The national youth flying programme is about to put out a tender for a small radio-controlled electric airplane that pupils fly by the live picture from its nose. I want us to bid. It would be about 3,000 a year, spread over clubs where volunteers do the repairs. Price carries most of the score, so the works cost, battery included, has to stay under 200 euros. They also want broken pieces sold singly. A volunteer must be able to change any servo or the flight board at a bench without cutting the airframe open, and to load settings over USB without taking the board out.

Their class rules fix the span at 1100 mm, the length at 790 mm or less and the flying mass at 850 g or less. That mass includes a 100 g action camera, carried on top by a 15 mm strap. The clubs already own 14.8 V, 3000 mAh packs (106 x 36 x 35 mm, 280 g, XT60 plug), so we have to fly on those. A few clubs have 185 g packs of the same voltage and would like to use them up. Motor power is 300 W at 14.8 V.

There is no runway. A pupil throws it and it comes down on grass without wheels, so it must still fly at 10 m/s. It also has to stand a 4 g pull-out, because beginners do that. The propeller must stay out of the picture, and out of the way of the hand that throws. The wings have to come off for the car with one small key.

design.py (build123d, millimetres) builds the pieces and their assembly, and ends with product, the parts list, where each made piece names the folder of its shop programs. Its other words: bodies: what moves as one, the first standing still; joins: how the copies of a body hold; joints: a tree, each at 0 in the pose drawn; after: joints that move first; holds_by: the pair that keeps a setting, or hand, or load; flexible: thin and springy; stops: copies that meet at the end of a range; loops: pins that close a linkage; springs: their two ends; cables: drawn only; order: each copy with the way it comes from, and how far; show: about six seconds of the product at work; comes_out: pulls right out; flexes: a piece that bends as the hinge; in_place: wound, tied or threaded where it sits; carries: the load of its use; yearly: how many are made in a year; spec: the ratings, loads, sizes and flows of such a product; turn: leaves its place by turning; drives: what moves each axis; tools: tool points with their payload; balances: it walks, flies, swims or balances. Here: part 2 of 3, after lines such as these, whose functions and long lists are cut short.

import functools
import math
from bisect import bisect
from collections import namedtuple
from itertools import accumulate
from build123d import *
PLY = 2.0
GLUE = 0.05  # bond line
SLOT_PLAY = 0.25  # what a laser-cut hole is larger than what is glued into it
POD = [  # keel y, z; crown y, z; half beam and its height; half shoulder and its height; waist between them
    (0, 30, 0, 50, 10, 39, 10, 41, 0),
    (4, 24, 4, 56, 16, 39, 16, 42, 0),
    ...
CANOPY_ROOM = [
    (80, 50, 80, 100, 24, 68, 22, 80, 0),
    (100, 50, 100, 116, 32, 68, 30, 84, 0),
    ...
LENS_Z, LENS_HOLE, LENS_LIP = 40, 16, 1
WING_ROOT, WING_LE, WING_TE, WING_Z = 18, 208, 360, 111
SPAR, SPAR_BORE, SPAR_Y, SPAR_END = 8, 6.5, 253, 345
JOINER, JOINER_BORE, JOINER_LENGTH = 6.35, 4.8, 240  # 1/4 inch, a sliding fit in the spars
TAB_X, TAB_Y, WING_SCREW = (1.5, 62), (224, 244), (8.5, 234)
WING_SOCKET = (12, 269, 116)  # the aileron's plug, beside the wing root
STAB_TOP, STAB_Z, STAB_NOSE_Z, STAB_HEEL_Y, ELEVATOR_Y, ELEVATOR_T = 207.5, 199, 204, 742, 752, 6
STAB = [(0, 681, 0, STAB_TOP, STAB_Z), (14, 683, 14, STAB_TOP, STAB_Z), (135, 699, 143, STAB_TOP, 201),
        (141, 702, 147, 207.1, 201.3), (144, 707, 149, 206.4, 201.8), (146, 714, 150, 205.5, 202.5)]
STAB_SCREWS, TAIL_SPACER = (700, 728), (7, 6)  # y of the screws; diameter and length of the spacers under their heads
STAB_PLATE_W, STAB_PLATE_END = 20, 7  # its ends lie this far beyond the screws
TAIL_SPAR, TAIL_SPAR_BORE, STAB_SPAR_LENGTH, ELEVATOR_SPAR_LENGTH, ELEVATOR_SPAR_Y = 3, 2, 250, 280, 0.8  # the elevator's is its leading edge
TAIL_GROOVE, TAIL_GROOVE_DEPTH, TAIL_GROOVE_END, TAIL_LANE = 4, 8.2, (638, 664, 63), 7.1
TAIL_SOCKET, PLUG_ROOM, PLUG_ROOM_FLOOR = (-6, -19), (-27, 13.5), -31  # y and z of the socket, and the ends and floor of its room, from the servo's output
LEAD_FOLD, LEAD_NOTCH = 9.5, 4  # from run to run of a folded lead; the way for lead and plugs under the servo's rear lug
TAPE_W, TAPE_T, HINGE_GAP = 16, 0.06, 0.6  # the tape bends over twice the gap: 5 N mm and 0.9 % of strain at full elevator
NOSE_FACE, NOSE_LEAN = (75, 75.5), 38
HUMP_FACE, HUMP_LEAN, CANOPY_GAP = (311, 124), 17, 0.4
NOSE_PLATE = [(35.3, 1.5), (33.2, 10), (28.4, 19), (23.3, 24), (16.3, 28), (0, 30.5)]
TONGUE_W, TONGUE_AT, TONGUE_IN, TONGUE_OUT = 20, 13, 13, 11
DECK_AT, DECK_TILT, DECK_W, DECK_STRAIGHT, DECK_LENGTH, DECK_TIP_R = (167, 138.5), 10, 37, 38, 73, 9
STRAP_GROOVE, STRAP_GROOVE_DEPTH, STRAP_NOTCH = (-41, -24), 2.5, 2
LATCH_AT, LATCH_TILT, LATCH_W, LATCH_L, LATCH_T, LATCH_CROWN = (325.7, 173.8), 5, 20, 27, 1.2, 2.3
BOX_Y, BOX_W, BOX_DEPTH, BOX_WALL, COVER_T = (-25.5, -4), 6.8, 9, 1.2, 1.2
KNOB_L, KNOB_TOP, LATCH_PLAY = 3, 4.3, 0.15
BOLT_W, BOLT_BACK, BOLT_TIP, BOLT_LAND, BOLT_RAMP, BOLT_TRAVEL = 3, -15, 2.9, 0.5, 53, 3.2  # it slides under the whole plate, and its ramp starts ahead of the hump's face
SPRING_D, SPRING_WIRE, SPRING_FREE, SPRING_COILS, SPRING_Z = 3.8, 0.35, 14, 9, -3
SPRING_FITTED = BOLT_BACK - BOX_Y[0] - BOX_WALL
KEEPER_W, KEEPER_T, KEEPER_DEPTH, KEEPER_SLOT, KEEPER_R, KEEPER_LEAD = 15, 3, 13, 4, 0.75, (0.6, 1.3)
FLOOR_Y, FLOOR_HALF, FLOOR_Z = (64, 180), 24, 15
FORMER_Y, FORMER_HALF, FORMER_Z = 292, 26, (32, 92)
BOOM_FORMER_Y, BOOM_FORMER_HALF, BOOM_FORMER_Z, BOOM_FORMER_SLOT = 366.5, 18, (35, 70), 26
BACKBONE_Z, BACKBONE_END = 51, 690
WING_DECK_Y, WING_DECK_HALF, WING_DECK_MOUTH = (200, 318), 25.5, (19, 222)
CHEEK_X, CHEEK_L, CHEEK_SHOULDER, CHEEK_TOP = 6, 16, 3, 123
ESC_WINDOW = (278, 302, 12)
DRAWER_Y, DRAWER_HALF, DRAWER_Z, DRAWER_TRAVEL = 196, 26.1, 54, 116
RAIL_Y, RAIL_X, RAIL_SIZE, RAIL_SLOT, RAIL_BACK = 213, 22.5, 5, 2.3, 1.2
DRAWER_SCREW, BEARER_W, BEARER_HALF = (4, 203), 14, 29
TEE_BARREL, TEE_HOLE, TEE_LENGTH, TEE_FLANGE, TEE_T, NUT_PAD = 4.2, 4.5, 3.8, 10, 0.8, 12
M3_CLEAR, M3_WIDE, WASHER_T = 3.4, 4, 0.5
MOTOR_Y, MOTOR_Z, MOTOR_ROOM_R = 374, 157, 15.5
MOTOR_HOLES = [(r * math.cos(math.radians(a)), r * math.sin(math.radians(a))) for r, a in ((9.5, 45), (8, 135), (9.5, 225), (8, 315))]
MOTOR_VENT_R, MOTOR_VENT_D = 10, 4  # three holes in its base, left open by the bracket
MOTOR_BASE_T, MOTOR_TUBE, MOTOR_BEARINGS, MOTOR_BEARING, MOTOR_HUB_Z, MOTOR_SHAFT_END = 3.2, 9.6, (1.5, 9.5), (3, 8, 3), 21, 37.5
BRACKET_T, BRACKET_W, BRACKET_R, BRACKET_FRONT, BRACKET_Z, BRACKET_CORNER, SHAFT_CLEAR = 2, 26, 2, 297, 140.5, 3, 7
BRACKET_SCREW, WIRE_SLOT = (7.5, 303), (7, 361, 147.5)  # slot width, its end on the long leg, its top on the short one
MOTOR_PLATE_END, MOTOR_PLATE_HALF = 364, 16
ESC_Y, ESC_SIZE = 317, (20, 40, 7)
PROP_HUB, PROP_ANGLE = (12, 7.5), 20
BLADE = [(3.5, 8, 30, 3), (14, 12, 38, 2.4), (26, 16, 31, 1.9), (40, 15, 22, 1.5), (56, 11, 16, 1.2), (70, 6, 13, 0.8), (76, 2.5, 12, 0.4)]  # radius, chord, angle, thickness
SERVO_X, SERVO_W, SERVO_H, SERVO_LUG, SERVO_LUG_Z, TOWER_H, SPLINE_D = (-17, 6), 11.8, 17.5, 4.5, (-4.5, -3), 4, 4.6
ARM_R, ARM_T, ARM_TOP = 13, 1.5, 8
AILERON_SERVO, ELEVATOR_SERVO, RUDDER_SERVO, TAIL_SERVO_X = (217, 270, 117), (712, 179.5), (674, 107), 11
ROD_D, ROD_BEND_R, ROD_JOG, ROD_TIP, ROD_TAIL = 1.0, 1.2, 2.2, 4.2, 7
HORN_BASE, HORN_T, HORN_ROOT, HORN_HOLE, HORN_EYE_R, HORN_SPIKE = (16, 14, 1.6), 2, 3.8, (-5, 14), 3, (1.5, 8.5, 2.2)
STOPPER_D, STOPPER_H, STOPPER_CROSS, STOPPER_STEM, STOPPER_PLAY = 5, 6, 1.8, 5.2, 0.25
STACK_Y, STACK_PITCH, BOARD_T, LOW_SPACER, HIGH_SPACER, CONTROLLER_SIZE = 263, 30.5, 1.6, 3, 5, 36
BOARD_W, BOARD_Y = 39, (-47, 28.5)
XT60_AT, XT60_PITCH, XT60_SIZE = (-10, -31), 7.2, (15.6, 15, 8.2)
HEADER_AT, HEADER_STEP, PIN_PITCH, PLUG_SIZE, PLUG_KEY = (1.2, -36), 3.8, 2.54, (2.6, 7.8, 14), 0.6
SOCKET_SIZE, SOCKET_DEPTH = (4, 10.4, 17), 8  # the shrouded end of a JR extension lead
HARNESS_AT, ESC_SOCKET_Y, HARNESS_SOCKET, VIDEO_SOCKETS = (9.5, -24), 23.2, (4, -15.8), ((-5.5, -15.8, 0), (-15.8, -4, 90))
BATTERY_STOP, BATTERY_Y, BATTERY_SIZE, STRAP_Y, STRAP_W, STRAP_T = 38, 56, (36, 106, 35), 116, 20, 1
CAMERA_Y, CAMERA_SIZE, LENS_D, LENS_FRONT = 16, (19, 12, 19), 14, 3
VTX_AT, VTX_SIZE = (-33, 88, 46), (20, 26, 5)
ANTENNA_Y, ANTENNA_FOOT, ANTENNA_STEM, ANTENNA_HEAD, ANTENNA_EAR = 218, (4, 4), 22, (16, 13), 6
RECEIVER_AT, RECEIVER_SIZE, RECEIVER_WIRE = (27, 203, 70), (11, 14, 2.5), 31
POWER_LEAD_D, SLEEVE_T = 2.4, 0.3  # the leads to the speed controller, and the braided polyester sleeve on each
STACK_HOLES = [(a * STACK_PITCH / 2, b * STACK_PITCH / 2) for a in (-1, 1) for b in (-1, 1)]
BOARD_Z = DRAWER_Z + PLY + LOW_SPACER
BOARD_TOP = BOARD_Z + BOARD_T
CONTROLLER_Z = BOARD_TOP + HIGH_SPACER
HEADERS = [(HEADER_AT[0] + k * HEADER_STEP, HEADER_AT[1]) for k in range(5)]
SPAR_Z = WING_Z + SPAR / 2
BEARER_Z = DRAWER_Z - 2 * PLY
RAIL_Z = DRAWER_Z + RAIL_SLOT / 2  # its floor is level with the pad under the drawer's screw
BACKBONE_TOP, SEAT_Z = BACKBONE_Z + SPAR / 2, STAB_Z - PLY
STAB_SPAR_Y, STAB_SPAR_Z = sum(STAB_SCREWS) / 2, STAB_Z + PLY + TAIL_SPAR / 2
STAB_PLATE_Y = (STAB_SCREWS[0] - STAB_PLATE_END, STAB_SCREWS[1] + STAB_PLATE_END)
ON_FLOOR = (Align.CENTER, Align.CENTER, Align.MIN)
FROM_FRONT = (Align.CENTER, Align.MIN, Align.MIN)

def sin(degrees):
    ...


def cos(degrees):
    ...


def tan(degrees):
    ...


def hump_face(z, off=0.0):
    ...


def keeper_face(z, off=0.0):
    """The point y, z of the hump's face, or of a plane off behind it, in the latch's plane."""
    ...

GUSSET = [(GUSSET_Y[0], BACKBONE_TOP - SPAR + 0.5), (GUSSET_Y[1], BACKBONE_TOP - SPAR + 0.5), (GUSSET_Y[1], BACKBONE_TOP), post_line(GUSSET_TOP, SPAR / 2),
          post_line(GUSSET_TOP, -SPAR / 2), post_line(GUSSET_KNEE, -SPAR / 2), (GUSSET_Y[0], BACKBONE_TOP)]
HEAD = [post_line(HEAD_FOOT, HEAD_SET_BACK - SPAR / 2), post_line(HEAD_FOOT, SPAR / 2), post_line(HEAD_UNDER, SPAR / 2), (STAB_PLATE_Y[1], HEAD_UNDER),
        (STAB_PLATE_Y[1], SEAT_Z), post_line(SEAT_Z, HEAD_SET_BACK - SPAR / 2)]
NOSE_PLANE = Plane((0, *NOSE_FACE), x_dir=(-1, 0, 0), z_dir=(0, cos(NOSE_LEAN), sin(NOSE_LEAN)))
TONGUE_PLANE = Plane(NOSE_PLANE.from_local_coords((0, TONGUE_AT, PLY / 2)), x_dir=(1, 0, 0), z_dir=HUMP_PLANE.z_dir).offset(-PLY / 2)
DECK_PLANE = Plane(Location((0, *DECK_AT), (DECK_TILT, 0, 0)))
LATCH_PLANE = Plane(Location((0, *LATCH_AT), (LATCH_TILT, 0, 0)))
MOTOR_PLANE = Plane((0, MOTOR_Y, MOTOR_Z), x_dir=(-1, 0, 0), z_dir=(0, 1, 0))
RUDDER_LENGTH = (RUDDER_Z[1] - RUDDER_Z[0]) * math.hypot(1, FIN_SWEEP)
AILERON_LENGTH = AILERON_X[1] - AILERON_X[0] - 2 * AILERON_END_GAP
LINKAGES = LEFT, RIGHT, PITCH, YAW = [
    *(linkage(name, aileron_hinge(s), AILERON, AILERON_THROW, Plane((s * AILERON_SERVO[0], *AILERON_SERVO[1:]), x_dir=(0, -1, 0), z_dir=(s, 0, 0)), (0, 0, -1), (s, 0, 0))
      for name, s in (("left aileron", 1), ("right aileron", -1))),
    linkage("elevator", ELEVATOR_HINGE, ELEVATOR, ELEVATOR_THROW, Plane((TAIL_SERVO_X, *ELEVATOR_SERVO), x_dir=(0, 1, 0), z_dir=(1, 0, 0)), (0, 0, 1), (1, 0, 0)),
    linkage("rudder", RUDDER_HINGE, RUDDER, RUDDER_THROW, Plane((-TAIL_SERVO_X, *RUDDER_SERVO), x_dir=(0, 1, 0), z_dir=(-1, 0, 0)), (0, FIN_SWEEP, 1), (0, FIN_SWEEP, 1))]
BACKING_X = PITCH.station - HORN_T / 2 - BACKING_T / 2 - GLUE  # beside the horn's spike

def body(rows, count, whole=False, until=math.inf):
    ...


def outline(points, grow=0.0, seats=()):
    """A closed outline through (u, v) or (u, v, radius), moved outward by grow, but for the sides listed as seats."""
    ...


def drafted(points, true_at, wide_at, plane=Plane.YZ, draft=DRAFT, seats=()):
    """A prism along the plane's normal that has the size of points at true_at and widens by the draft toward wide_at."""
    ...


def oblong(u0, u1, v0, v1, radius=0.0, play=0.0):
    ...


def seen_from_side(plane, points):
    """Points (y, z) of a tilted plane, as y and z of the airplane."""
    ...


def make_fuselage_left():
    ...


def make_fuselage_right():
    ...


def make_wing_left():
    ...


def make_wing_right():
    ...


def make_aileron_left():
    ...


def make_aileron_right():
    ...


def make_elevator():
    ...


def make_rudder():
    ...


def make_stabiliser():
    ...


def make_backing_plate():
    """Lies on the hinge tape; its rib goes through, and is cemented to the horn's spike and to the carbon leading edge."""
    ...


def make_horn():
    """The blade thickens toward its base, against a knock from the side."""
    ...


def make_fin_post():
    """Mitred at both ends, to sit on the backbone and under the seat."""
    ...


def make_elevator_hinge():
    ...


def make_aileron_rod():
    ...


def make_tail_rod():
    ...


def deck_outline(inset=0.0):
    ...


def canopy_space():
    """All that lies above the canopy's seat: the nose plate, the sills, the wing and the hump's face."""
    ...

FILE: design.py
@functools.cache
def canopy_skin():
    """The pod's top with the camera deck's plinth, step and strap groove, and the latch's seat."""
    plinth = [DECK_PLANE.offset(z) * deck_outline(inset).face().outer_wire() for z, inset in ((-12, -1.5), (0.5, 1))]
    with BuildPart() as skin:
        add(body(POD, 56, whole=True, until=385))
        add(Solid.make_loft(plinth, ruled=True))
        with BuildSketch(Plane.YZ):
            floor = [(-DECK_LENGTH - 5, 0), (STRAP_GROOVE[0] - 1, 0), (STRAP_GROOVE[0], -STRAP_GROOVE_DEPTH), (STRAP_GROOVE[1], -STRAP_GROOVE_DEPTH), (STRAP_GROOVE[1] + 1, 0), (0, 0), (0, 15), (-DECK_LENGTH - 5, 15)]
            Polygon(*seen_from_side(DECK_PLANE, floor), align=None)
        extrude(amount=40, both=True, mode=Mode.SUBTRACT)
        add(drafted(oblong(-LATCH_W / 2, LATCH_W / 2, -LATCH_L, 8, 2, 0.15), -GLUE, 6, LATCH_PLANE), mode=Mode.SUBTRACT)
        add(drafted(oblong(-BOX_W / 2 - COVER_T, BOX_W / 2 + COVER_T, BOX_Y[0], 7, play=0.3), -BOX_DEPTH - COVER_T - 0.2, 1, LATCH_PLANE), mode=Mode.SUBTRACT)
    return skin.part


@functools.cache
def canopy_room():
    top, foot = (TONGUE_PLANE.from_local_coords((0, s, PLY + GLUE)) for s in (TONGUE_IN + 0.3, -30))
    with BuildPart() as room:
        add(body(CANOPY_ROOM, 18, whole=True))
        with BuildSketch(Plane.YZ):  # the tongue's seat
            Polygon((foot.Y, foot.Z), (90, foot.Z), (88, top.Z), (top.Y, top.Z), align=None)
        extrude(amount=TONGUE_W / 2 + 0.2, both=True)
    return room.part


def make_canopy():
    with BuildPart() as canopy:
        add(canopy_skin())
        add(canopy_space(), mode=Mode.INTERSECT)
        add(canopy_room(), mode=Mode.SUBTRACT)
    return canopy.part


def make_latch_housing():
    slot = (BOX_Y[1] - BOX_WALL - KNOB_L - BOLT_TRAVEL, BOX_Y[1] - BOX_WALL)
    with BuildPart() as housing:
        with BuildSketch(Plane.XZ):
            with BuildLine():
                Polyline((-LATCH_W / 2, LATCH_T), (-LATCH_W / 2, 0), (LATCH_W / 2, 0), (LATCH_W / 2, LATCH_T))
                ThreePointArc((-LATCH_W / 2, LATCH_T), (0, LATCH_CROWN), (LATCH_W / 2, LATCH_T))
            make_face()
        extrude(amount=LATCH_L)
        fillet(housing.edges().filter_by(Axis.Z).group_by(Axis.Y)[0], 2.2)
        add(drafted(oblong(-BOX_W / 2, BOX_W / 2, *BOX_Y), -BOX_DEPTH, 0, Plane.XY, 0.6))
        fillet(housing.faces().filter_by(Plane.XY).sort_by(Axis.Z)[-1].inner_wires()[0].edges(), 0.3)
        add(drafted(oblong(-BOX_W / 2, BOX_W / 2, *BOX_Y, play=-BOX_WALL), 0, -BOX_DEPTH, Plane.XY, 0.6), mode=Mode.SUBTRACT)
        add(drafted(oblong(-BOLT_W / 2, BOLT_W / 2, slot[1] - 1, BOX_Y[1] + 1, play=LATCH_PLAY), 0, -BOX_DEPTH, Plane.XY, 0.6), mode=Mode.SUBTRACT)
        with Locations((0, slot[0], 0)):
            Box(BOLT_W + 2 * LATCH_PLAY, slot[1] - slot[0], 2 * LATCH_CROWN, align=FROM_FRONT, mode=Mode.SUBTRACT)
    return housing.part


def make_latch_cover():
    """A tray whose lips locate it on the housing's box."""
    with BuildPart() as cover:
        with Locations((0, BOX_Y[0], -BOX_DEPTH - COVER_T)):
            Box(BOX_W + 2 * COVER_T + 0.2, BOX_Y[1] - BOX_Y[0], 2 * COVER_T, align=FROM_FRONT)
        with Locations((0, BOX_Y[0], -BOX_DEPTH)):
            Box(BOX_W + 0.2, BOX_Y[1] - BOX_Y[0], COVER_T, align=FROM_FRONT, mode=Mode.SUBTRACT)
    return cover.part


def make_latch_bolt():
    low, top, knob = -BOX_DEPTH + 0.1, -LATCH_PLAY, BOX_Y[1] - BOX_WALL
    heel = BOLT_TIP - (top - BOLT_LAND - low) / tan(BOLT_RAMP)
    with BuildPart() as bolt:
        with BuildSketch(Plane.YZ) as side:  # the nose's ramp rides over the keeper as the canopy is pressed home
            Polygon((BOLT_BACK, low), (heel, low), (BOLT_TIP, top - BOLT_LAND), (BOLT_TIP, top), (knob, top), (knob, KNOB_TOP),
                    (knob - KNOB_L, KNOB_TOP), (knob - KNOB_L, top), (BOLT_BACK, top), align=None)
            fillet(side.vertices().group_by(Axis.Y)[-1], 1.2)
        extrude(amount=BOLT_W / 2, both=True)
        with Locations((0, BOLT_BACK, low)):
            Box(BOX_W - 2 * BOX_WALL - 2 * LATCH_PLAY, 1.5, top - low, align=FROM_FRONT)
        with BuildSketch(Plane.XZ.offset(-BOLT_BACK)), Locations((0, SPRING_Z)):  # the spring's guide pin
            Circle(1.3)
        extrude(amount=4, taper=3)
    return bolt.part


def make_latch_keeper():
    """An arch over the bolt's nose, flush with the hump's face and crown. Its roof lies along the bolt, and its top edge leads the ramp in."""
    half = KEEPER_W / 2
    shoulder = LATCH_CROWN - (LATCH_CROWN - LATCH_T) * (KEEPER_W / LATCH_W) ** 2
    with BuildPart() as keeper:
        with BuildSketch(Plane.XZ.offset(-keeper_face(LATCH_CROWN, KEEPER_T)[0] - 0.1)):
            with BuildLine():
                Polyline((-half, shoulder), (-half, -KEEPER_DEPTH), (half, -KEEPER_DEPTH), (half, shoulder))
                ThreePointArc((-half, shoulder), (0, LATCH_CROWN), (half, shoulder))
            make_face()
            RectangleRounded(KEEPER_SLOT, KEEPER_DEPTH + 2 * KEEPER_R, KEEPER_R, align=(Align.CENTER, Align.MAX), mode=Mode.SUBTRACT)
        extrude(amount=KEEPER_DEPTH, taper=1)
        with BuildSketch(Plane.YZ):
            under, over = -KEEPER_DEPTH - 1, LATCH_CROWN + KEEPER_LEAD[1]
            Polygon(keeper_face(under), keeper_face(under, KEEPER_T), keeper_face(over, KEEPER_T), keeper_face(over, 2 * KEEPER_LEAD[0]), keeper_face(LATCH_CROWN - KEEPER_LEAD[1]), align=None)
        extrude(amount=KEEPER_W, both=True, mode=Mode.INTERSECT)
    return keeper.part


def make_latch_spring():
    with BuildPart() as spring:
        Cylinder(SPRING_D / 2, SPRING_FITTED, align=ON_FLOOR)
        Cylinder(SPRING_D / 2 - SPRING_WIRE, SPRING_FITTED, align=ON_FLOOR, mode=Mode.SUBTRACT)
    return spring.part


# ---------------------------------------------------------------- plywood

def make_camera_deck():
    with BuildPart() as deck:
        extrude(deck_outline(), amount=PLY, dir=(0, 0, 1))
        with Locations((0, sum(STRAP_GROOVE) / 2, 0)), GridLocations(DECK_W, 0, 2, 1):  # notches for the camera's strap
            Box(2 * STRAP_NOTCH, STRAP_GROOVE[1] - STRAP_GROOVE[0], PLY, align=ON_FLOOR, mode=Mode.SUBTRACT)
    return deck.part


def make_nose_plate():
    slot = PLY / sin(NOSE_LEAN + HUMP_LEAN) + PLY / tan(NOSE_LEAN + HUMP_LEAN) + 0.3
    rim = NOSE_PLATE + [(-x, y) for x, y in NOSE_PLATE[-2::-1]]
    with BuildPart() as plate:
        with BuildSketch():
            with BuildLine():
                for k in range(0, len(rim) - 1, 2):
                    ThreePointArc(*rim[k:k + 3])
                Line(rim[-1], rim[0])
            make_face()
            with Locations((0, TONGUE_AT)):
                Rectangle(TONGUE_W + 0.4, slot, mode=Mode.SUBTRACT)
        extrude(amount=PLY, dir=(0, 0, 1))
    return plate.part


def make_canopy_tongue():
    with BuildPart() as tongue:
        with BuildSketch() as blank:
            with Locations((0, -TONGUE_OUT)):
                Rectangle(TONGUE_W, TONGUE_IN + TONGUE_OUT, align=(Align.CENTER, Align.MIN))
            fillet(blank.vertices().group_by(Axis.Y)[0], 5)
        extrude(amount=PLY)
    return tongue.part


def make_battery_floor():
    with BuildPart() as floor:
        with BuildSketch():
            with Locations((0, sum(FLOOR_Y) / 2)):
                RectangleRounded(2 * FLOOR_HALF, FLOOR_Y[1] - FLOOR_Y[0], 5)
            with Locations((0, STRAP_Y)), GridLocations(BATTERY_SIZE[0] + STRAP_T, 0, 2, 1):  # the strap, in which the pack is slid to balance
                SlotOverall(STRAP_W + 6, 3, rotation=90, mode=Mode.SUBTRACT)
            with Locations((0, sum(FLOOR_Y) / 2 + 32)):
                RectangleRounded(24, 34, 6, mode=Mode.SUBTRACT)
        extrude(amount=PLY)
    return floor.part


def make_former():
    with BuildPart() as former:
        with BuildSketch():
            with Locations((0, sum(FORMER_Z) / 2)):
                RectangleRounded(2 * FORMER_HALF, FORMER_Z[1] - FORMER_Z[0], 4)
            with Locations((0, BACKBONE_Z)):
                Rectangle(SPAR + SLOT_PLAY, SPAR + SLOT_PLAY, mode=Mode.SUBTRACT)
            with Locations((0, 74)):  # tail leads and cooling air
                RectangleRounded(34, 24, 6, mode=Mode.SUBTRACT)
        extrude(amount=PLY)
    return former.part


def make_boom_former():
    """Takes the tail's leverage from the backbone where the boom leaves the pod, and spreads it over the foam."""
    with BuildPart() as former:
        with BuildSketch():
            with Locations((0, sum(BOOM_FORMER_Z) / 2)):
                RectangleRounded(2 * BOOM_FORMER_HALF, BOOM_FORMER_Z[1] - BOOM_FORMER_Z[0], 4)
            with Locations((0, BACKBONE_Z)):
                Rectangle(SPAR + SLOT_PLAY, SPAR + SLOT_PLAY, mode=Mode.SUBTRACT)
                SlotOverall(BOOM_FORMER_SLOT, TAIL_GROOVE, mode=Mode.SUBTRACT)  # a tail lead's JR plug passes on each side of the backbone
        extrude(amount=PLY)
    return former.part


def make_post_gusset():
    with BuildPart() as gusset:
        with BuildSketch():
            Polygon(*GUSSET, align=None)
        extrude(amount=PLY)
    return gusset.part


def make_post_cheek():
    with BuildPart() as cheek:
        with BuildSketch():
            Polygon(*HEAD, align=None)
            with Locations(*((y, SEAT_Z) for y in STAB_SCREWS)):  # for the tee nuts' flanges
                Rectangle(TEE_FLANGE - 2, 2 * TEE_T + 0.4, mode=Mode.SUBTRACT)
        extrude(amount=PLY)
    return cheek.part


def tail_plate(width, front, back, radius):
    with BuildPart() as plate:
        with BuildSketch():
            with Locations((0, (front + back) / 2)):
                RectangleRounded(width, back - front, radius)
            with Locations(*((0, y) for y in STAB_SCREWS)):
                Circle(TEE_HOLE / 2, mode=Mode.SUBTRACT)
        extrude(amount=PLY)
    return plate.part


def make_tail_seat():
    """The barrels of its tee nuts stand out on top, and locate the stabiliser."""
    return tail_plate(SPAR + 2 * PLY, HEAD[-1][0], STAB_PLATE_Y[1], 1)


def make_stabiliser_plate():
    return tail_plate(STAB_PLATE_W, *STAB_PLATE_Y, 3)


def make_wing_deck():
    with BuildPart() as deck:
        with BuildSketch():
            with Locations((0, sum(WING_DECK_Y) / 2)):
                RectangleRounded(2 * WING_DECK_HALF, WING_DECK_Y[1] - WING_DECK_Y[0], 2)
            with Locations((0, WING_DECK_Y[0])):
                RectangleRounded(2 * WING_DECK_MOUTH[0], 2 * (WING_DECK_MOUTH[1] - WING_DECK_Y[0]), 6, mode=Mode.SUBTRACT)
            with Locations((0, WING_DECK_MOUTH[1])):  # the video antenna's ear
                SlotCenterToCenter(2 * (WING_DECK_MOUTH[1] - ANTENNA_Y), 2 * ANTENNA_EAR, rotation=90)
            with Locations((0, ANTENNA_Y)):
                Circle((ANTENNA_FOOT[0] + SLOT_PLAY) / 2, mode=Mode.SUBTRACT)
            with Locations((0, sum(ESC_WINDOW[:2]) / 2)):
                RectangleRounded(2 * ESC_WINDOW[2], ESC_WINDOW[1] - ESC_WINDOW[0], 5, mode=Mode.SUBTRACT)
            for side in (1, -1):
                with Locations((side * WING_SCREW[0], WING_SCREW[1])):
                    Circle(TEE_HOLE / 2, mode=Mode.SUBTRACT)
                with Locations((side * CHEEK_X, SPAR_Y)):
                    Rectangle(PLY + SLOT_PLAY, CHEEK_L + SLOT_PLAY, mode=Mode.SUBTRACT)
                with Locations((side * WING_SOCKET[0], WING_SOCKET[1])):
                    Rectangle(SOCKET_SIZE[0] + SLOT_PLAY, SOCKET_SIZE[1] + SLOT_PLAY, mode=Mode.SUBTRACT)
        extrude(amount=PLY)
    return deck.part


def make_joiner_cheek():
    """Comes up through the wing deck; its shoulders carry the pod's weight to the joiner."""
    with BuildPart() as cheek:
        with BuildSketch() as blank:
            with Locations((SPAR_Y, WING_Z - PLY)):
                Rectangle(CHEEK_L, CHEEK_TOP - WING_Z + PLY, align=(Align.CENTER, Align.MIN))
                Rectangle(CHEEK_L + 2 * CHEEK_SHOULDER, 5, align=(Align.CENTER, Align.MAX))
            fillet(blank.vertices().group_by(Axis.Y)[-1], 4)
            with Locations((SPAR_Y, SPAR_Z)):
                Rectangle(JOINER + SLOT_PLAY, JOINER + SLOT_PLAY, mode=Mode.SUBTRACT)
        extrude(amount=PLY)
    return cheek.part


def make_wing_tab():
    """About its screw."""
    with BuildPart() as tab:
        with BuildSketch():
            with Locations((sum(TAB_X) / 2 - WING_SCREW[0], 0)):
                RectangleRounded(TAB_X[1] - TAB_X[0], TAB_Y[1] - TAB_Y[0], 3)
            Circle(M3_WIDE / 2, mode=Mode.SUBTRACT)
        extrude(amount=PLY)
    return tab.part


def make_motor_plate():
    step = hump_face(BRACKET_Z)[0] + 1
    with BuildPart() as plate:
        with BuildSketch():
            with Locations((0, (BRACKET_FRONT + step + 4) / 2)):
                RectangleRounded(BRACKET_W, step + 4 - BRACKET_FRONT, 2)
            with Locations((0, (step + MOTOR_PLATE_END) / 2)):
                RectangleRounded(2 * MOTOR_PLATE_HALF, MOTOR_PLATE_END - step, 2)
            with Locations((0, BRACKET_SCREW[1])), GridLocations(2 * BRACKET_SCREW[0], 0, 2, 1):
                Circle(TEE_HOLE / 2, mode=Mode.SUBTRACT)
        extrude(amount=PLY)
    return plate.part


def make_nut_pad():
    """Doubles the plywood to the length of a tee nut's barrel."""
    with BuildPart() as pad:
        with BuildSketch():
            RectangleRounded(NUT_PAD, NUT_PAD, 2)
            Circle(TEE_HOLE / 2, mode=Mode.SUBTRACT)
        extrude(amount=PLY)
    return pad.part


def make_drawer_bearer():
    with BuildPart() as bearer:
        with BuildSketch():
            with Locations((0, DRAWER_SCREW[1])):
                RectangleRounded(2 * BEARER_HALF, BEARER_W, 1.5)
            with Locations(DRAWER_SCREW):
                Circle(TEE_HOLE / 2, mode=Mode.SUBTRACT)
        extrude(amount=PLY)
    return bearer.part


def make_drawer():
    """Whole along the track of the pad that it slides over."""
    with BuildPart() as drawer:
        with BuildSketch():
            with Locations((0, (DRAWER_Y + FORMER_Y) / 2)):
                RectangleRounded(2 * DRAWER_HALF, FORMER_Y - DRAWER_Y, 3)
            with Locations(DRAWER_SCREW):
                Circle(M3_WIDE / 2, mode=Mode.SUBTRACT)
            with Locations((16, DRAWER_Y + 11)):  # finger hole
                Circle(6, mode=Mode.SUBTRACT)
            with Locations((0, STACK_Y)), Locations(*STACK_HOLES):
                Circle(M3_CLEAR / 2, mode=Mode.SUBTRACT)
        extrude(amount=PLY)
    return drawer.part


def make_drawer_rail():
    """ABS channel along y, open toward -x."""
    with BuildPart() as rail:
        with BuildSketch(Plane.XZ):
            Rectangle(RAIL_SIZE, RAIL_SIZE, align=(Align.MIN, Align.CENTER))
            Rectangle(RAIL_SIZE - RAIL_BACK, RAIL_SLOT, align=(Align.MIN, Align.CENTER), mode=Mode.SUBTRACT)
        extrude(amount=(FORMER_Y - RAIL_Y) / 2, both=True)
    return rail.part


# ---------------------------------------------------------------- drive

def make_motor_bracket():
    """An aluminium L: the speed controller lies on its long leg, the motor stands behind the short one."""
    inner_y, inner_z = MOTOR_Y - BRACKET_T, BRACKET_Z + BRACKET_T
    with BuildPart() as bracket:
        with BuildSketch(Plane.YZ) as side:
            Polygon((BRACKET_FRONT, BRACKET_Z), (MOTOR_Y, BRACKET_Z), (MOTOR_Y, MOTOR_Z), (inner_y, MOTOR_Z), (inner_y, inner_z), (BRACKET_FRONT, inner_z), align=None)
            fillet(side.vertices().sort_by_distance((inner_y, inner_z, 0))[0], BRACKET_R)
            fillet(side.vertices().sort_by_distance((MOTOR_Y, BRACKET_Z, 0))[0], BRACKET_R + BRACKET_T)
        extrude(amount=BRACKET_W / 2, both=True)
        fillet(bracket.edges().filter_by(Axis.Z).group_by(Axis.Y)[0], BRACKET_CORNER)
        with BuildSketch(MOTOR_PLANE):
            Circle(BRACKET_W / 2)
            Rectangle(BRACKET_W, BRACKET_W, align=(Align.CENTER, Align.MIN), mode=Mode.INTERSECT)
        extrude(amount=-BRACKET_T)
        with BuildSketch(MOTOR_PLANE):
            Circle(SHAFT_CLEAR / 2)
            with Locations(*MOTOR_HOLES):
                Circle(M3_CLEAR / 2)
            with PolarLocations(BRACKET_W / 2, 3, angular_range=270):
                SlotCenterToCenter(BRACKET_W - 2 * MOTOR_VENT_R, MOTOR_VENT_D)
        extrude(amount=-BRACKET_T, mode=Mode.SUBTRACT)
        with Locations((0, WIRE_SLOT[1], BRACKET_Z)):  # the phase wires pass through the bend
            Box(WIRE_SLOT[0], MOTOR_Y - WIRE_SLOT[1], WIRE_SLOT[2] - BRACKET_Z, align=FROM_FRONT, mode=Mode.SUBTRACT)
        with BuildSketch(Plane.XY.offset(BRACKET_Z)):
            with Locations((0, BRACKET_SCREW[1])), GridLocations(2 * BRACKET_SCREW[0], 0, 2, 1):
                Circle(M3_CLEAR / 2)
        extrude(amount=BRACKET_T, mode=Mode.SUBTRACT)
    return bracket.part


def make_motor_base():
    with BuildPart() as base:
        Cylinder(13, MOTOR_BASE_T, align=ON_FLOOR)
        Cylinder(MOTOR_TUBE / 2, MOTOR_BEARINGS[1] + MOTOR_BEARING[2], align=ON_FLOOR)
        with Locations(*MOTOR_HOLES):
            Hole(1.5)
        with PolarLocations(MOTOR_VENT_R, 3, angular_range=270):
            Hole(MOTOR_VENT_D / 2)
        Hole(3.5)
        Cylinder(MOTOR_BEARING[1] / 2, MOTOR_BEARINGS[0] + MOTOR_BEARING[2], align=ON_FLOOR, mode=Mode.SUBTRACT)
        with Locations((0, 0, MOTOR_BEARINGS[1])):
            Cylinder(MOTOR_BEARING[1] / 2, MOTOR_BEARING[2], align=ON_FLOOR, mode=Mode.SUBTRACT)
    return base.part


def make_motor_stator():
    """22 x 5 stack of twelve wound teeth."""
    with BuildPart() as stator:
        with BuildSketch(Plane.XY.offset(6.5)):
            Circle(11)
            Circle(10.2, mode=Mode.SUBTRACT)
            with PolarLocations(10.6, 12, 15):
                Rectangle(2, 1.4, mode=Mode.SUBTRACT)
            with PolarLocations(8.2, 12):
                Rectangle(4.8, 1.6)
            Circle(6.3)
            Circle(MOTOR_TUBE / 2, mode=Mode.SUBTRACT)
        extrude(amount=5)
        with Locations((0, 0, 9)), PolarLocations(8.3, 12):
            Box(3.2, 3.2, 8)
    return stator.part


def make_motor_bearing():
    return sleeve(*MOTOR_BEARING)


def make_motor_bell():
    """Flux ring with fourteen magnets, spoked cap, shaft and its clip."""
    with BuildPart() as bell:
        with BuildSketch(Plane.XZ):
            bore, top = MOTOR_BEARING[0] / 2 - 0.01, MOTOR_BEARINGS[1] + MOTOR_BEARING[2] + 0.05
            Polygon((0, 0.8), (2.3, 0.8), (2.3, MOTOR_BEARINGS[0] - 0.05), (bore, MOTOR_BEARINGS[0] - 0.05), (bore, top), (2.3, top), (2.3, 14.2), (13, 14.2), (13, 5.5), (13.95, 5.5),
                    (13.95, 14.5), (12.5, 15.7), (6.5, 16.5), (6, MOTOR_HUB_Z), (2.5, MOTOR_HUB_Z), (2.5, MOTOR_SHAFT_END - 0.5), (2, MOTOR_SHAFT_END), (0, MOTOR_SHAFT_END), align=None)
        revolve(axis=Axis.Z)
        with Locations((0, 0, 9.2)), PolarLocations(12.2, 14):
            Box(1.8, 4, 6)
        with Locations((0, 0, 16)), PolarLocations(9.6, 6):
            Cylinder(2.7, 5, mode=Mode.SUBTRACT)
    return bell.part

def blade_section(radius, chord, angle, thick):
    """Cambered toward the nose; the leading edge is the forward one."""
    plane = Plane((0, radius, PROP_HUB[1] / 2), x_dir=(cos(angle), 0, -sin(angle)), z_dir=(0, 1, 0))
    at = lambda share, height: plane.from_local_coords((chord * (0.5 - share), thick * height))
    return Wire([Edge.make_spline([at(0, 0), at(0.1, 0.45), at(0.35, 0.7), at(0.7, 0.45), at(1, 0)]), Edge.make_three_point_arc(at(1, 0), at(0.5, -0.3), at(0, 0))])


def make_propeller():
    blade = Solid.make_loft([blade_section(*row) for row in BLADE])
    with BuildPart() as propeller:
        Cylinder(PROP_HUB[0] / 2, PROP_HUB[1], align=ON_FLOOR)
        with PolarLocations(0, 2):
            add(blade)
        Hole(2.52)
    return propeller.part


def make_speed_controller():
    with BuildPart() as controller:
        Box(*ESC_SIZE, align=FROM_FRONT)
        fillet(controller.edges().filter_by(Axis.Y).group_by(Axis.Z)[-1], 2.5)
    return controller.part


# ---------------------------------------------------------------- servos and bought fittings

def make_servo_case():
    with BuildPart() as case:
        with Locations((sum(SERVO_X) / 2, 0, -SERVO_H)):
            Box(SERVO_X[1] - SERVO_X[0], SERVO_W, SERVO_H, align=ON_FLOOR)
        with BuildSketch(Plane.XY.offset(SERVO_LUG_Z[0])), Locations((sum(SERVO_X) / 2, 0)):
            RectangleRounded(SERVO_X[1] - SERVO_X[0] + 2 * SERVO_LUG, SERVO_W, 1)
            with GridLocations(28, 0, 2, 1):
                Circle(1, mode=Mode.SUBTRACT)
        extrude(amount=SERVO_LUG_Z[1] - SERVO_LUG_Z[0])
        with BuildSketch():
            Circle(SERVO_W / 2 - 0.2)
            with Locations((-6.5, 0)):
                Circle(2.8)
        extrude(amount=TOWER_H)
        Cylinder(SPLINE_D / 2 + 0.05, 2 * TOWER_H, mode=Mode.SUBTRACT)
    return case.part


def make_servo_output():
    with BuildPart() as output:
        with Locations((0, 0, -TOWER_H + 0.05)):
            Cylinder(SPLINE_D / 2, TOWER_H + ARM_TOP - 1.05, align=ON_FLOOR)
        with Locations((0, 0, 2)):
            Cylinder(1, ARM_TOP, align=ON_FLOOR, mode=Mode.SUBTRACT)
    return output.part


def make_servo_arm():
    with BuildPart() as arm:
        with BuildSketch(Plane.XY.offset(ARM_TOP - ARM_T)):
            Polygon((0, -2.8), (ARM_R, -1.9), (ARM_R, 1.9), (0, 2.8), align=None)
            with Locations((ARM_R, 0)):
                Circle(1.9)
            with Locations(*((ARM_R - 2.5 * k, 0) for k in range(3))):
                Circle(ROD_D / 2 + 0.1, mode=Mode.SUBTRACT)
        extrude(amount=ARM_T)
        with Locations((0, 0, TOWER_H + 0.3)):
            Cylinder(3.5, ARM_TOP - TOWER_H - 0.3, align=ON_FLOOR)
        Cylinder(SPLINE_D / 2 - 0.02, ARM_TOP - 1, align=ON_FLOOR, mode=Mode.SUBTRACT)
        Hole(1.1)
    return arm.part


def make_rod_stopper():
    with BuildPart() as stopper:
        Cylinder(STOPPER_D / 2, STOPPER_H, align=ON_FLOOR)
        Cylinder(1, STOPPER_STEM, align=(Align.CENTER, Align.CENTER, Align.MAX))
        with Locations((0, 0, STOPPER_CROSS)):
            Cylinder(ROD_D / 2 + 0.03, STOPPER_D + 1, rotation=(0, 90, 0), mode=Mode.SUBTRACT)
            Cylinder(1.5, STOPPER_H, align=ON_FLOOR, mode=Mode.SUBTRACT)
    return stopper.part


def carbon_tube(size, bore, length):
    with BuildPart() as tube:
        with BuildSketch():
            RectangleRounded(size, size, 0.4)
            Rectangle(bore, bore, mode=Mode.SUBTRACT)
        extrude(amount=length)
    return tube.part


def hinge_tape(length):
    with BuildPart() as tape:
        Box(length, TAPE_W, TAPE_T, align=ON_FLOOR)
    return tape.part


def sleeve(bore, outside, length):
    with BuildPart() as part:
        Cylinder(outside / 2, length, align=ON_FLOOR)
        Hole(bore / 2)
    return part.part


def make_tee_nut():
    # Four prongs on the flange bite into the plywood and take the torque; they are not drawn
    with BuildPart() as nut:
        Cylinder(TEE_BARREL / 2, TEE_LENGTH, align=ON_FLOOR)
        Cylinder(TEE_FLANGE / 2, TEE_T, align=(Align.CENTER, Align.CENTER, Align.MAX))
        Hole(1.5)
    return nut.part


def screw(d, length, head_d, head_h, key):
    """A button or pan head with its socket."""
    with BuildPart() as part:
        with BuildSketch(Plane.XZ):
            with BuildLine():
                Polyline((0.22 * head_d, head_h), (0, head_h), (0, -length), (0.38 * d, -length), (d / 2, 0.12 * d - length), (d / 2, 0), (head_d / 2, 0), (head_d / 2, 0.2 * head_h))
                RadiusArc((0.22 * head_d, head_h), (head_d / 2, 0.2 * head_h), 0.5 * head_d)
            make_face()
        revolve(axis=Axis.Z)
        with BuildSketch(Plane.XY.offset(head_h)):
            RegularPolygon(key / 2, 6, major_radius=False)
        extrude(amount=-0.6 * head_h, mode=Mode.SUBTRACT)
    return part.part


def make_set_screw():
    with BuildPart() as part:
        Cylinder(1.5, 3, align=(Align.CENTER, Align.CENTER, Align.MAX))
        chamfer(part.edges().sort_by(Axis.Z)[0], 0.35)
        with BuildSketch():
            RegularPolygon(0.75, 6, major_radius=False)
        extrude(amount=-1.2, mode=Mode.SUBTRACT)
    return part.part


def nut(d, flats, height, collar=0.0):
    with BuildPart() as part:
        with BuildSketch():
            RegularPolygon(flats / 2, 6, major_radius=False)
        extrude(amount=height)
        if collar:
            with Locations((0, 0, height)):
                Cone(0.47 * flats, 0.4 * flats, collar, align=ON_FLOOR)
        Hole(d / 2)
    return part.part


# ---------------------------------------------------------------- electrics

def make_power_board():
    """About the middle of the stack. The connectors' legs are cropped to 1.5 mm under it."""
    with BuildPart() as board:
        with BuildSketch():
            with Locations((0, sum(BOARD_Y) / 2)):
                RectangleRounded(BOARD_W, BOARD_Y[1] - BOARD_Y[0], 2)
            with Locations(*STACK_HOLES):
                Circle(1.6, mode=Mode.SUBTRACT)
            with Locations(XT60_AT), GridLocations(XT60_PITCH, 0, 2, 1):  # legs of the XT60PW
                Circle(1.35, mode=Mode.SUBTRACT)
            with Locations((0, ESC_SOCKET_Y)), GridLocations(XT60_PITCH, 0, 2, 1):  # legs of the upright XT60
                Circle(2.25, mode=Mode.SUBTRACT)
        extrude(amount=BOARD_T)
    return board.part


def make_flight_controller():
    edge = CONTROLLER_SIZE / 2
    with BuildPart() as controller:
        with BuildSketch():
            RectangleRounded(CONTROLLER_SIZE, CONTROLLER_SIZE, 2.5)
            with Locations(*STACK_HOLES):
                Circle(1.6, mode=Mode.SUBTRACT)
        extrude(amount=BOARD_T)
        with Locations((0, 0, BOARD_T)):
            with Locations((-3, 3)):  # processor
                Box(10, 10, 1.4, align=ON_FLOOR)
            with Locations((6, -7), (6, 8)):  # gyro, barometer
                Box(3, 3, 1, align=ON_FLOOR)
            with Locations(*(Location((x, y), turn) for x, y, turn in VIDEO_SOCKETS), Pos(0, edge - 2.2)):  # camera, video and receiver plugs in their JST SH sockets
                Box(6, 4.4, 3, align=ON_FLOOR)
            with Locations(HARNESS_SOCKET):  # the harness from the power board, JST SH with eight pins
                Box(10, 4.4, 3, align=ON_FLOOR)
        with BuildSketch(Plane.YZ.offset(edge + 0.5)), Locations((0, BOARD_T + 1.55)):  # USB-C
            SlotOverall(9, 3.2)
        extrude(amount=-7.5)
        with BuildSketch(Plane.YZ.offset(edge + 0.5)), Locations((0, BOARD_T + 1.55)):
            SlotOverall(8.3, 2.5)
        extrude(amount=-6, mode=Mode.SUBTRACT)
    return controller.part


def make_receiver():
    with BuildPart() as receiver:
        Box(*RECEIVER_SIZE, align=ON_FLOOR)
        with Locations((0, RECEIVER_SIZE[1] / 2 - 2, RECEIVER_SIZE[2])):  # U.FL plug and quarter-wave wire
            Box(3, 3, 2, align=ON_FLOOR)
            with Locations((0, 0, 1.3)):
                Cylinder(0.5, RECEIVER_WIRE, rotation=(-90, 0, 0), align=ON_FLOOR)
    return receiver.part


def make_servo_header():
    with BuildPart() as header:
        Box(PIN_PITCH, 3 * PIN_PITCH, PIN_PITCH, align=ON_FLOOR)
        with GridLocations(0, PIN_PITCH, 1, 3):
            Box(0.64, 0.64, PIN_PITCH + 6, align=ON_FLOOR)
    return header.part


def make_servo_plug():
    with BuildPart() as plug:
        Box(*PLUG_SIZE, align=ON_FLOOR)
        chamfer(plug.edges().filter_by(Axis.Z).group_by(Axis.X)[0], PLUG_KEY)
        with GridLocations(0, PIN_PITCH, 1, 3):
            Box(0.6, 0.6, 7, align=ON_FLOOR, mode=Mode.SUBTRACT)
    return plug.part


def make_servo_socket():
    """About the floor of its mouth, which takes the plug one way round only."""
    with BuildPart() as socket:
        with Locations((0, 0, SOCKET_DEPTH)):
            Box(*SOCKET_SIZE, align=(Align.CENTER, Align.CENTER, Align.MAX))
        with BuildSketch() as mouth:
            Rectangle(PLUG_SIZE[0] + 0.1, PLUG_SIZE[1] + 0.1)
            chamfer(mouth.vertices().group_by(Axis.X)[0], PLUG_KEY)
        extrude(amount=SOCKET_DEPTH, mode=Mode.SUBTRACT)
        with GridLocations(0, PIN_PITCH, 1, 3):
            Box(0.64, 0.64, 6, align=ON_FLOOR)
    return socket.part


def xt60_key(inset):
    """The XT60's section, with the two cut corners that key it."""
    half, high = XT60_SIZE[0] / 2 - inset, XT60_SIZE[2] / 2 - inset
    return Face(outline([(-half, -high), (half - 2.2, -high), (half, 2.2 - high), (half, high - 2.2), (half - 2.2, high), (-half, high)]))


def make_xt60_socket():
    """About its mouth."""
    with BuildPart() as socket:
        extrude(Plane.XZ * xt60_key(0), amount=XT60_SIZE[1], dir=(0, 1, 0))
        extrude(Plane.XZ * xt60_key(0.8), amount=8, dir=(0, 1, 0), mode=Mode.SUBTRACT)
    return socket.part


def make_xt60_plug():
    with BuildPart() as plug:
        extrude(Plane.XZ * xt60_key(0), amount=8, dir=(0, -1, 0))
        extrude(Plane.XZ * xt60_key(0.78), amount=7.6, dir=(0, 1, 0))
    return plug.part


def make_battery():
    with BuildPart() as battery:
        Box(*BATTERY_SIZE, align=FROM_FRONT)
        fillet(battery.edges(), 2)
    return battery.part


def make_battery_strap():
    width, height = BATTERY_SIZE[0], BATTERY_SIZE[2] + PLY
    with BuildPart() as strap:
        with BuildSketch(Plane.XZ), Locations((0, height / 2)):
            RectangleRounded(width + 2 * STRAP_T, height + 2 * STRAP_T, STRAP_T + 0.1)
            Rectangle(width, height, mode=Mode.SUBTRACT)
        extrude(amount=STRAP_W / 2, both=True)
    return strap.part


def make_camera():
    """About the middle of its front face, looking along +z."""
    lens = CAMERA_Y - LENS_FRONT
    with BuildPart() as camera:
        Box(CAMERA_SIZE[0], CAMERA_SIZE[2], CAMERA_SIZE[1], align=(Align.CENTER, Align.CENTER, Align.MAX))
        fillet(camera.edges().filter_by(Axis.Z), 2)
        Cylinder(6, lens - 5, align=ON_FLOOR)
        with Locations((0, 0, lens - 5)):
            Cylinder(LENS_D / 2, 5, align=ON_FLOOR)
        with Locations((0, 0, lens - 1.5)):
            Cone(3, LENS_D / 2 - 1.2, 1.5, align=ON_FLOOR, mode=Mode.SUBTRACT)
    return camera.part


def make_video_transmitter():
    with BuildPart() as transmitter:
        Box(*VTX_SIZE, align=FROM_FRONT)
    return transmitter.part


def make_video_antenna():
    """About the collar that it stands on."""
    with BuildPart() as antenna:
        Cylinder(ANTENNA_FOOT[0] / 2, ANTENNA_FOOT[1], align=(Align.CENTER, Align.CENTER, Align.MAX))
        Cylinder(3.5, 3, align=ON_FLOOR)
        Cylinder(1.5, ANTENNA_STEM, align=ON_FLOOR)
        with Locations((0, 0, ANTENNA_STEM)):
            Cylinder(ANTENNA_HEAD[0] / 2, ANTENNA_HEAD[1], align=ON_FLOOR)
        fillet(antenna.edges().filter_by(GeomType.CIRCLE).group_by(SortBy.RADIUS)[-1], 3)
    return antenna.part


STACK = Pos(0, STACK_Y, 0)
XT60_MOUTH = STACK * Pos(XT60_AT[0], BOARD_Y[0] - 1, BOARD_TOP + XT60_SIZE[2] / 2)
PROP_PLACE = MOTOR_PLANE.location * Pos(0, 0, MOTOR_HUB_Z) * Rot(0, 0, -PROP_ANGLE)
ESC_MOUTH = STACK * Pos(0, ESC_SOCKET_Y, BOARD_TOP + XT60_SIZE[1]) * Rot(-90, 180, 0)  # as on every XT60, the end with the cut corners is minus
WING_NUTS = [(s * WING_SCREW[0], WING_SCREW[1], WING_Z - 2 * PLY) for s in (1, -1)]
MOTOR_NUTS = [(s * BRACKET_SCREW[0], BRACKET_SCREW[1], BRACKET_Z - 2 * PLY) for s in (1, -1)]
TAIL_NUTS = [(0, y, SEAT_Z) for y in STAB_SCREWS]
SOCKETS = [*(Pos(s * WING_SOCKET[0], *WING_SOCKET[1:]) for s in (1, -1)), *(Pos(0, y + TAIL_SOCKET[0], z + TAIL_SOCKET[1]) * Rot(90, 0, 0) for y, z in (ELEVATOR_SERVO, RUDDER_SERVO))]
SPRING_SEAT = (0, BOX_Y[0] + BOX_WALL, SPRING_Z)
ELEVATOR_TAPE, RUDDER_TAPE = 2 * STAB[2][2] - 4, RUDDER_LENGTH - 6

if __name__ == "__main__":
    spar, cheek, tab, rail = carbon_tube(SPAR, SPAR_BORE, SPAR_END - WING_ROOT), make_joiner_cheek(), make_wing_tab(), make_drawer_rail()
    case, output, arm, horn, stopper = make_servo_case(), make_servo_output(), make_servo_arm(), make_horn(), make_rod_stopper()
    aileron_rod, tail_rod, aileron_tape, tee_nut, bearing = make_aileron_rod(), make_tail_rod(), hinge_tape(AILERON_LENGTH - 2), make_tee_nut(), make_motor_bearing()
    m3x5, m3x8, m3x10, m3x18 = (screw(3, length, 5.7, 1.65, 2) for length in (5, 8, 10, 18))
    gusset, post_cheek, tail_spacer, socket = make_post_gusset(), make_post_cheek(), sleeve(3.2, *TAIL_SPACER), make_servo_socket()
    pad, washer, xt60_socket, xt60_plug = make_nut_pad(), sleeve(3.2, 7, WASHER_T), make_xt60_socket(), make_xt60_plug()
    m2x5, set_screw, m2_nut, m3_nut = screw(2, 5, 4, 1.6, 1.3), make_set_screw(), nut(2, 4, 1.6, 0.6), nut(3, 5.5, 2.4, 1.6)
    low_spacer, high_spacer, header, plug = sleeve(3.2, 5, LOW_SPACER), sleeve(3.2, 5, HIGH_SPACER), make_servo_header(), make_servo_plug()
    assembly = Compound(children=[
        make_fuselage_left(),  # Fuselage left-1
        make_fuselage_right(),  # Fuselage right-1
        make_wing_left(),  # Wing left-1
        make_wing_right(),  # Wing right-1
        make_stabiliser(),  # Stabiliser-1
        make_canopy(),  # Canopy-1
        LEFT.hinge.location * make_aileron_left(),  # Aileron left-1
        RIGHT.hinge.location * make_aileron_right(),  # Aileron right-1
        PITCH.hinge.location * make_elevator(),  # Elevator-1
        YAW.hinge.location * make_rudder(),  # Rudder-1
        *[link.hinge.location * aileron_tape for link in (LEFT, RIGHT)],  # Aileron hinge
        PITCH.hinge.location * make_elevator_hinge(),  # Elevator hinge-1
        YAW.hinge.location * hinge_tape(RUDDER_TAPE),  # Rudder hinge-1
        *[Pos(s * WING_ROOT, SPAR_Y, SPAR_Z) * Rot(0, s * 90, 0) * spar for s in (1, -1)],  # Wing spar
        Pos(-JOINER_LENGTH / 2, SPAR_Y, SPAR_Z) * Rot(0, 90, 0) * carbon_tube(JOINER, JOINER_BORE, JOINER_LENGTH),  # Wing joiner-1
        Pos(0, FORMER_Y, BACKBONE_Z) * Rot(-90, 0, 0) * carbon_tube(SPAR, SPAR_BORE, BACKBONE_END - FORMER_Y),  # Backbone-1
        make_fin_post(),  # Fin post-1
        *[Plane.YZ.offset(x).location * gusset for x in (SPAR / 2, -SPAR / 2 - PLY)],  # Post gusset
        *[Plane.YZ.offset(x).location * post_cheek for x in (SPAR / 2, -SPAR / 2 - PLY)],  # Post cheek
        Pos(0, 0, SEAT_Z) * make_tail_seat(),  # Tail seat-1
        Pos(0, 0, STAB_Z) * make_stabiliser_plate(),  # Stabiliser plate-1
        *[Pos(0, y, STAB_Z + PLY) * tail_spacer for y in STAB_SCREWS],  # Tail spacer
        *[Pos(0, y, STAB_Z + PLY + TAIL_SPACER[1]) * m3x10 for y in STAB_SCREWS],  # Tail screw
        Pos(-STAB_SPAR_LENGTH / 2, STAB_SPAR_Y, STAB_SPAR_Z) * Rot(0, 90, 0) * carbon_tube(TAIL_SPAR, TAIL_SPAR_BORE, STAB_SPAR_LENGTH),  # Stabiliser spar-1
        PITCH.hinge.location * Pos(-ELEVATOR_SPAR_LENGTH / 2, ELEVATOR_SPAR_Y + TAIL_SPAR / 2, -TAIL_SPAR / 2) * Rot(0, 90, 0) * carbon_tube(TAIL_SPAR, TAIL_SPAR_BORE, ELEVATOR_SPAR_LENGTH),  # Elevator spar-1
        Pos(0, 0, FLOOR_Z) * make_battery_floor(),  # Battery floor-1
        Pos(0, FORMER_Y + PLY, 0) * Rot(90, 0, 0) * make_former(),  # Former-1
        Pos(0, BOOM_FORMER_Y + PLY, 0) * Rot(90, 0, 0) * make_boom_former(),  # Boom former-1
        Pos(0, 0, WING_Z - PLY) * make_wing_deck(),  # Wing deck-1
        *[Plane.YZ.offset(s * CHEEK_X - PLY / 2).location * cheek for s in (1, -1)],  # Joiner cheek
        *[Pos(s * WING_SCREW[0], WING_SCREW[1], WING_Z) * Rot(0, 0, 90 - s * 90) * tab for s in (1, -1)],  # Wing tab
        Pos(0, 0, BRACKET_Z - PLY) * make_motor_plate(),  # Motor plate-1
        Pos(0, 0, BEARER_Z) * make_drawer_bearer(),  # Drawer bearer-1
        *[Pos(at) * pad for at in (*WING_NUTS, *MOTOR_NUTS, (*DRAWER_SCREW, BEARER_Z + PLY))],  # Nut pad
        *[Pos(at) * tee_nut for at in (*WING_NUTS, *MOTOR_NUTS, (*DRAWER_SCREW, BEARER_Z), *TAIL_NUTS)],  # Tee nut
        *[Pos(x, y, z + 3 * PLY) * washer for x, y, z in WING_NUTS],  # Wing washer
        *[Pos(x, y, z + 3 * PLY + WASHER_T) * m3x8 for x, y, z in WING_NUTS],  # Wing screw
        *[Pos(x, y, BRACKET_Z + BRACKET_T) * m3x8 for x, y, _ in MOTOR_NUTS],  # Bracket screw
        Pos(*DRAWER_SCREW, DRAWER_Z + PLY) * m3x8,  # Drawer screw-1
        NOSE_PLANE.offset(GLUE).location * make_nose_plate(),  # Nose plate-1
        LATCH_PLANE.location * make_latch_keeper(),  # Latch keeper-1
        TONGUE_PLANE.location * make_canopy_tongue(),  # Canopy tongue-1
        DECK_PLANE.location * make_camera_deck(),  # Camera deck-1
        LATCH_PLANE.location * make_latch_housing(),  # Latch housing-1
        LATCH_PLANE.location * make_latch_cover(),  # Latch cover-1
        LATCH_PLANE.location * make_latch_bolt(),  # Latch bolt-1
        LATCH_PLANE.location * Pos(SPRING_SEAT) * Rot(-90, 0, 0) * make_latch_spring(),  # Latch spring-1
        make_motor_bracket(),  # Motor bracket-1
        MOTOR_PLANE.location * make_motor_base(),  # Motor base-1
        MOTOR_PLANE.location * make_motor_stator(),  # Motor stator-1
        *[MOTOR_PLANE.offset(z).location * bearing for z in MOTOR_BEARINGS],  # Motor bearing
        MOTOR_PLANE.location * make_motor_bell(),  # Motor bell-1
        *[MOTOR_PLANE.location * Pos(x, y, -BRACKET_T) * Rot(180, 0, 0) * m3x5 for x, y in MOTOR_HOLES],  # Motor screw
        PROP_PLACE * make_propeller(),  # Propeller-1
        PROP_PLACE * Pos(0, 0, PROP_HUB[1]) * nut(5, 8, 4.7, 1.5),  # Propeller nut-1
        Pos(0, ESC_Y, BRACKET_Z + BRACKET_T) * make_speed_controller(),  # Speed controller-1
        *[link.servo.location * case for link in LINKAGES],  # Servo case
        *[link.arm.location * output for link in LINKAGES],  # Servo output
        *[link.arm.location * arm for link in LINKAGES],  # Servo arm
        *[link.arm.offset(ARM_TOP).location * m2x5 for link in LINKAGES],  # Arm screw
        *[link.rod.location * aileron_rod for link in (LEFT, RIGHT)],  # Aileron rod
        *[link.rod.location * tail_rod for link in (PITCH, YAW)],  # Tail rod
        *[link.horn.location * horn for link in LINKAGES],  # Horn
        PITCH.hinge.location * Pos(BACKING_X, 0, TAPE_T) * make_backing_plate(),  # Backing plate-1
        *[link.stopper.location * stopper for link in LINKAGES],  # Rod stopper
        *[link.stopper.offset(STOPPER_CROSS + ROD_D / 2 + 3).location * set_screw for link in LINKAGES],  # Set screw
        *[link.stopper.offset(-HORN_T - 2 * STOPPER_PLAY).location * Rot(180, 0, 0) * m2_nut for link in LINKAGES],  # Stopper nut
        *[Pos(s * RAIL_X, (RAIL_Y + FORMER_Y) / 2, RAIL_Z) * Rot(0, 0, 90 - s * 90) * rail for s in (1, -1)],  # Drawer rail
        Pos(0, 0, DRAWER_Z) * make_drawer(),  # Drawer-1
        STACK * Pos(0, 0, BOARD_Z) * make_power_board(),  # Power board-1
        STACK * Pos(0, 0, CONTROLLER_Z) * make_flight_controller(),  # Flight controller-1
        Plane(RECEIVER_AT, x_dir=(0, -1, 0), z_dir=(-1, 0, 0)).location * make_receiver(),  # Receiver-1
        *[STACK * Pos(x, y, DRAWER_Z) * Rot(180, 0, 0) * m3x18 for x, y in STACK_HOLES],  # Stack screw
        *[STACK * Pos(x, y, DRAWER_Z + PLY) * low_spacer for x, y in STACK_HOLES],  # Low spacer
        *[STACK * Pos(x, y, BOARD_TOP) * high_spacer for x, y in STACK_HOLES],  # High spacer
        *[STACK * Pos(x, y, CONTROLLER_Z + BOARD_T) * m3_nut for x, y in STACK_HOLES],  # Stack nut
        *[STACK * Pos(x, y, BOARD_TOP) * header for x, y in HEADERS],  # Servo header
        *[STACK * Pos(x, y, BOARD_TOP + PIN_PITCH) * plug for x, y in HEADERS],  # Servo plug
        *[place * socket for place in SOCKETS],  # Lead socket
        *[place * plug for place in SOCKETS],  # Lead plug
        XT60_MOUTH * xt60_socket,  # Battery socket-1
        XT60_MOUTH * xt60_plug,  # Battery plug-1
        ESC_MOUTH * xt60_socket,  # Drive socket-1
        ESC_MOUTH * xt60_plug,  # Drive plug-1
        Pos(0, BATTERY_Y, FLOOR_Z + PLY) * make_battery(),  # Battery-1
        Pos(0, STRAP_Y, FLOOR_Z) * make_battery_strap(),  # Battery strap-1
        Pos(0, CAMERA_Y, LENS_Z) * Rot(90, 0, 0) * make_camera(),  # Camera-1
        Pos(VTX_AT) * Rot(0, 90, 0) * make_video_transmitter(),  # Video transmitter-1
        Pos(0, ANTENNA_Y, WING_Z) * make_video_antenna(),  # Video antenna-1
    ])


# ---------------------------------------------------------------- the product

def copies(name, *numbers):
    return [f"{name}-{k}" for k in numbers]


def lead(d, finish, *corners):
    """A cable along straight runs between corners (body, x, y, z), bent at three and a half diameters."""
    points = [Vector(c[1:]) for c in corners]
    ways = [(b - a).normalized() for a, b in zip(points, points[1:])]
    through = [[corners[0][0], points[0], ways[0]]]
    for corner, point, a, b in zip(corners[1:], points[1:], ways, ways[1:]):
        run = max(3.5 * d * tan(a.get_angle(b) / 2), 1.5 * d)
        through += [[corner[0], point - a * run, a], [corner[0], point + b * run, b]]
    return {"d": d, "finish": finish, "through": [*through, [corners[-1][0], points[-1], ways[-1]]]}


def to_header(k, lane, z):
    """The last corners of a servo lead: forward over the stack and down to the contacts in its plug."""
    x, y = HEADERS[k][0], STACK_Y + HEADERS[k][1]
    return ("drawer", lane, STACK_Y - 16, z), ("drawer", x, y, z + 2), ("drawer", x, y, BOARD_TOP + PIN_PITCH + 6)


def wing_lead(side):
    """Along the spar, and over into the socket beside the wing root."""
    x, y, z = side * (AILERON_SERVO[0] - 10), SPAR_Y + SPAR / 2 + 2.2, WING_Z + 2
    lane, socket_y, floor = side * WING_SOCKET[0], *WING_SOCKET[1:]
    over = floor + PLUG_SIZE[2] + 6
    return lead(1.3, SERVO_LEAD, ("frame", x, AILERON_SERVO[1] - SERVO_X[1] + 0.5, z), ("frame", x, y, z), ("frame", lane, y, z), ("frame", lane, y, over),
                ("frame", lane, socket_y, over), ("frame", lane, socket_y, floor + 6))


def aileron_extension(side, header):
    """Its fold under the wing deck pays out the drawer's whole travel."""
    x, y, lane = side * WING_SOCKET[0], WING_SOCKET[1], side * 15.5
    return lead(1.3, SERVO_LEAD, ("frame", x, y, WING_SOCKET[2] + SOCKET_DEPTH - SOCKET_SIZE[2]), ("frame", x, y, 101), ("frame", lane, 215, 101), ("frame", lane, 215, 91.5),
                ("frame", lane, 287, 91.5), ("frame", lane, 287, 82), *to_header(header, lane, 82))


def tail_servo_lead(y, z):
    """About 60 mm to its plug, folded over the socket: the servo hangs beside its pocket while the plugs are stowed."""
    front, back, low = y + PLUG_ROOM[0] + 2, y + PLUG_ROOM[1] - 2, z + TAIL_SOCKET[1]
    fold = [(y + SERVO_X[1], z), (back, z), (back, low + LEAD_FOLD), (front, low + LEAD_FOLD), (front, low), (y + TAIL_SOCKET[0] - 6, low)]
    return lead(1.3, SERVO_LEAD, *(("frame", 0, *p) for p in fold))


def tail_extension(side, header, servo, *way):
    """Its fold under the socket lets that come out of the fin, and its loop behind the former pays out the drawer's whole travel."""
    y, z, lane = servo[0] + TAIL_SOCKET[0] + SOCKET_SIZE[2] - SOCKET_DEPTH, servo[1] + TAIL_SOCKET[1], side * 11.5
    fold = [(y, z), (y + 5.5, z), (y + 5.5, z - LEAD_FOLD), (servo[0] + PLUG_ROOM[0] + 3, z - LEAD_FOLD)]
    boom = [(TAIL_GROOVE_END[0] + 3, BACKBONE_Z), (354, BACKBONE_Z), (354, 120), (338, 120), (338, 58), (320, 58)]
    return lead(1.3, SERVO_LEAD, *(("frame", 0, *p) for p in fold), *(("frame", side * 0.8, *p) for p in way),
                *(("frame", side * TAIL_LANE, *p) for p in boom), ("frame", lane, 320, 80), ("frame", lane, 285, 80), *to_header(header, lane, 85))


def power_lead(side, finish):
    """Its loop over the wing deck pays out the drawer's whole travel."""
    x, y = side * XT60_PITCH / 2, STACK_Y + ESC_SOCKET_Y
    return lead(POWER_LEAD_D + 2 * SLEEVE_T, finish, ("drawer", x, y, ESC_MOUTH.position.Z + 8), ("frame", x, y, 124.8), ("frame", x, 231, 124.8), ("frame", x, 231, 146.8), ("frame", x, ESC_Y, 146.8))


def throttle_lead():
    """Looped beside the power leads."""
    return lead(1.3, SERVO_LEAD, ("frame", 7.5, ESC_Y, 147), ("frame", 7.5, 240, 147), ("frame", 7.5, 240, 133), ("frame", 8, 290, 133), ("frame", 9, 290, 92), *to_header(2, 9, 90))


def battery_lead(side, finish):
    """Long enough for the pack at its front stop. The braided wrap that closes around both leads is not drawn."""
    x, back, z = XT60_AT[0] + side * XT60_PITCH / 2, BATTERY_Y + BATTERY_SIZE[1], XT60_MOUTH.position.Z
    return lead(3, finish, ("frame", x, back, 26), ("frame", x, 192, 26), ("drawer", x, 170, z), ("drawer", x, XT60_MOUTH.position.Y - 8, z))
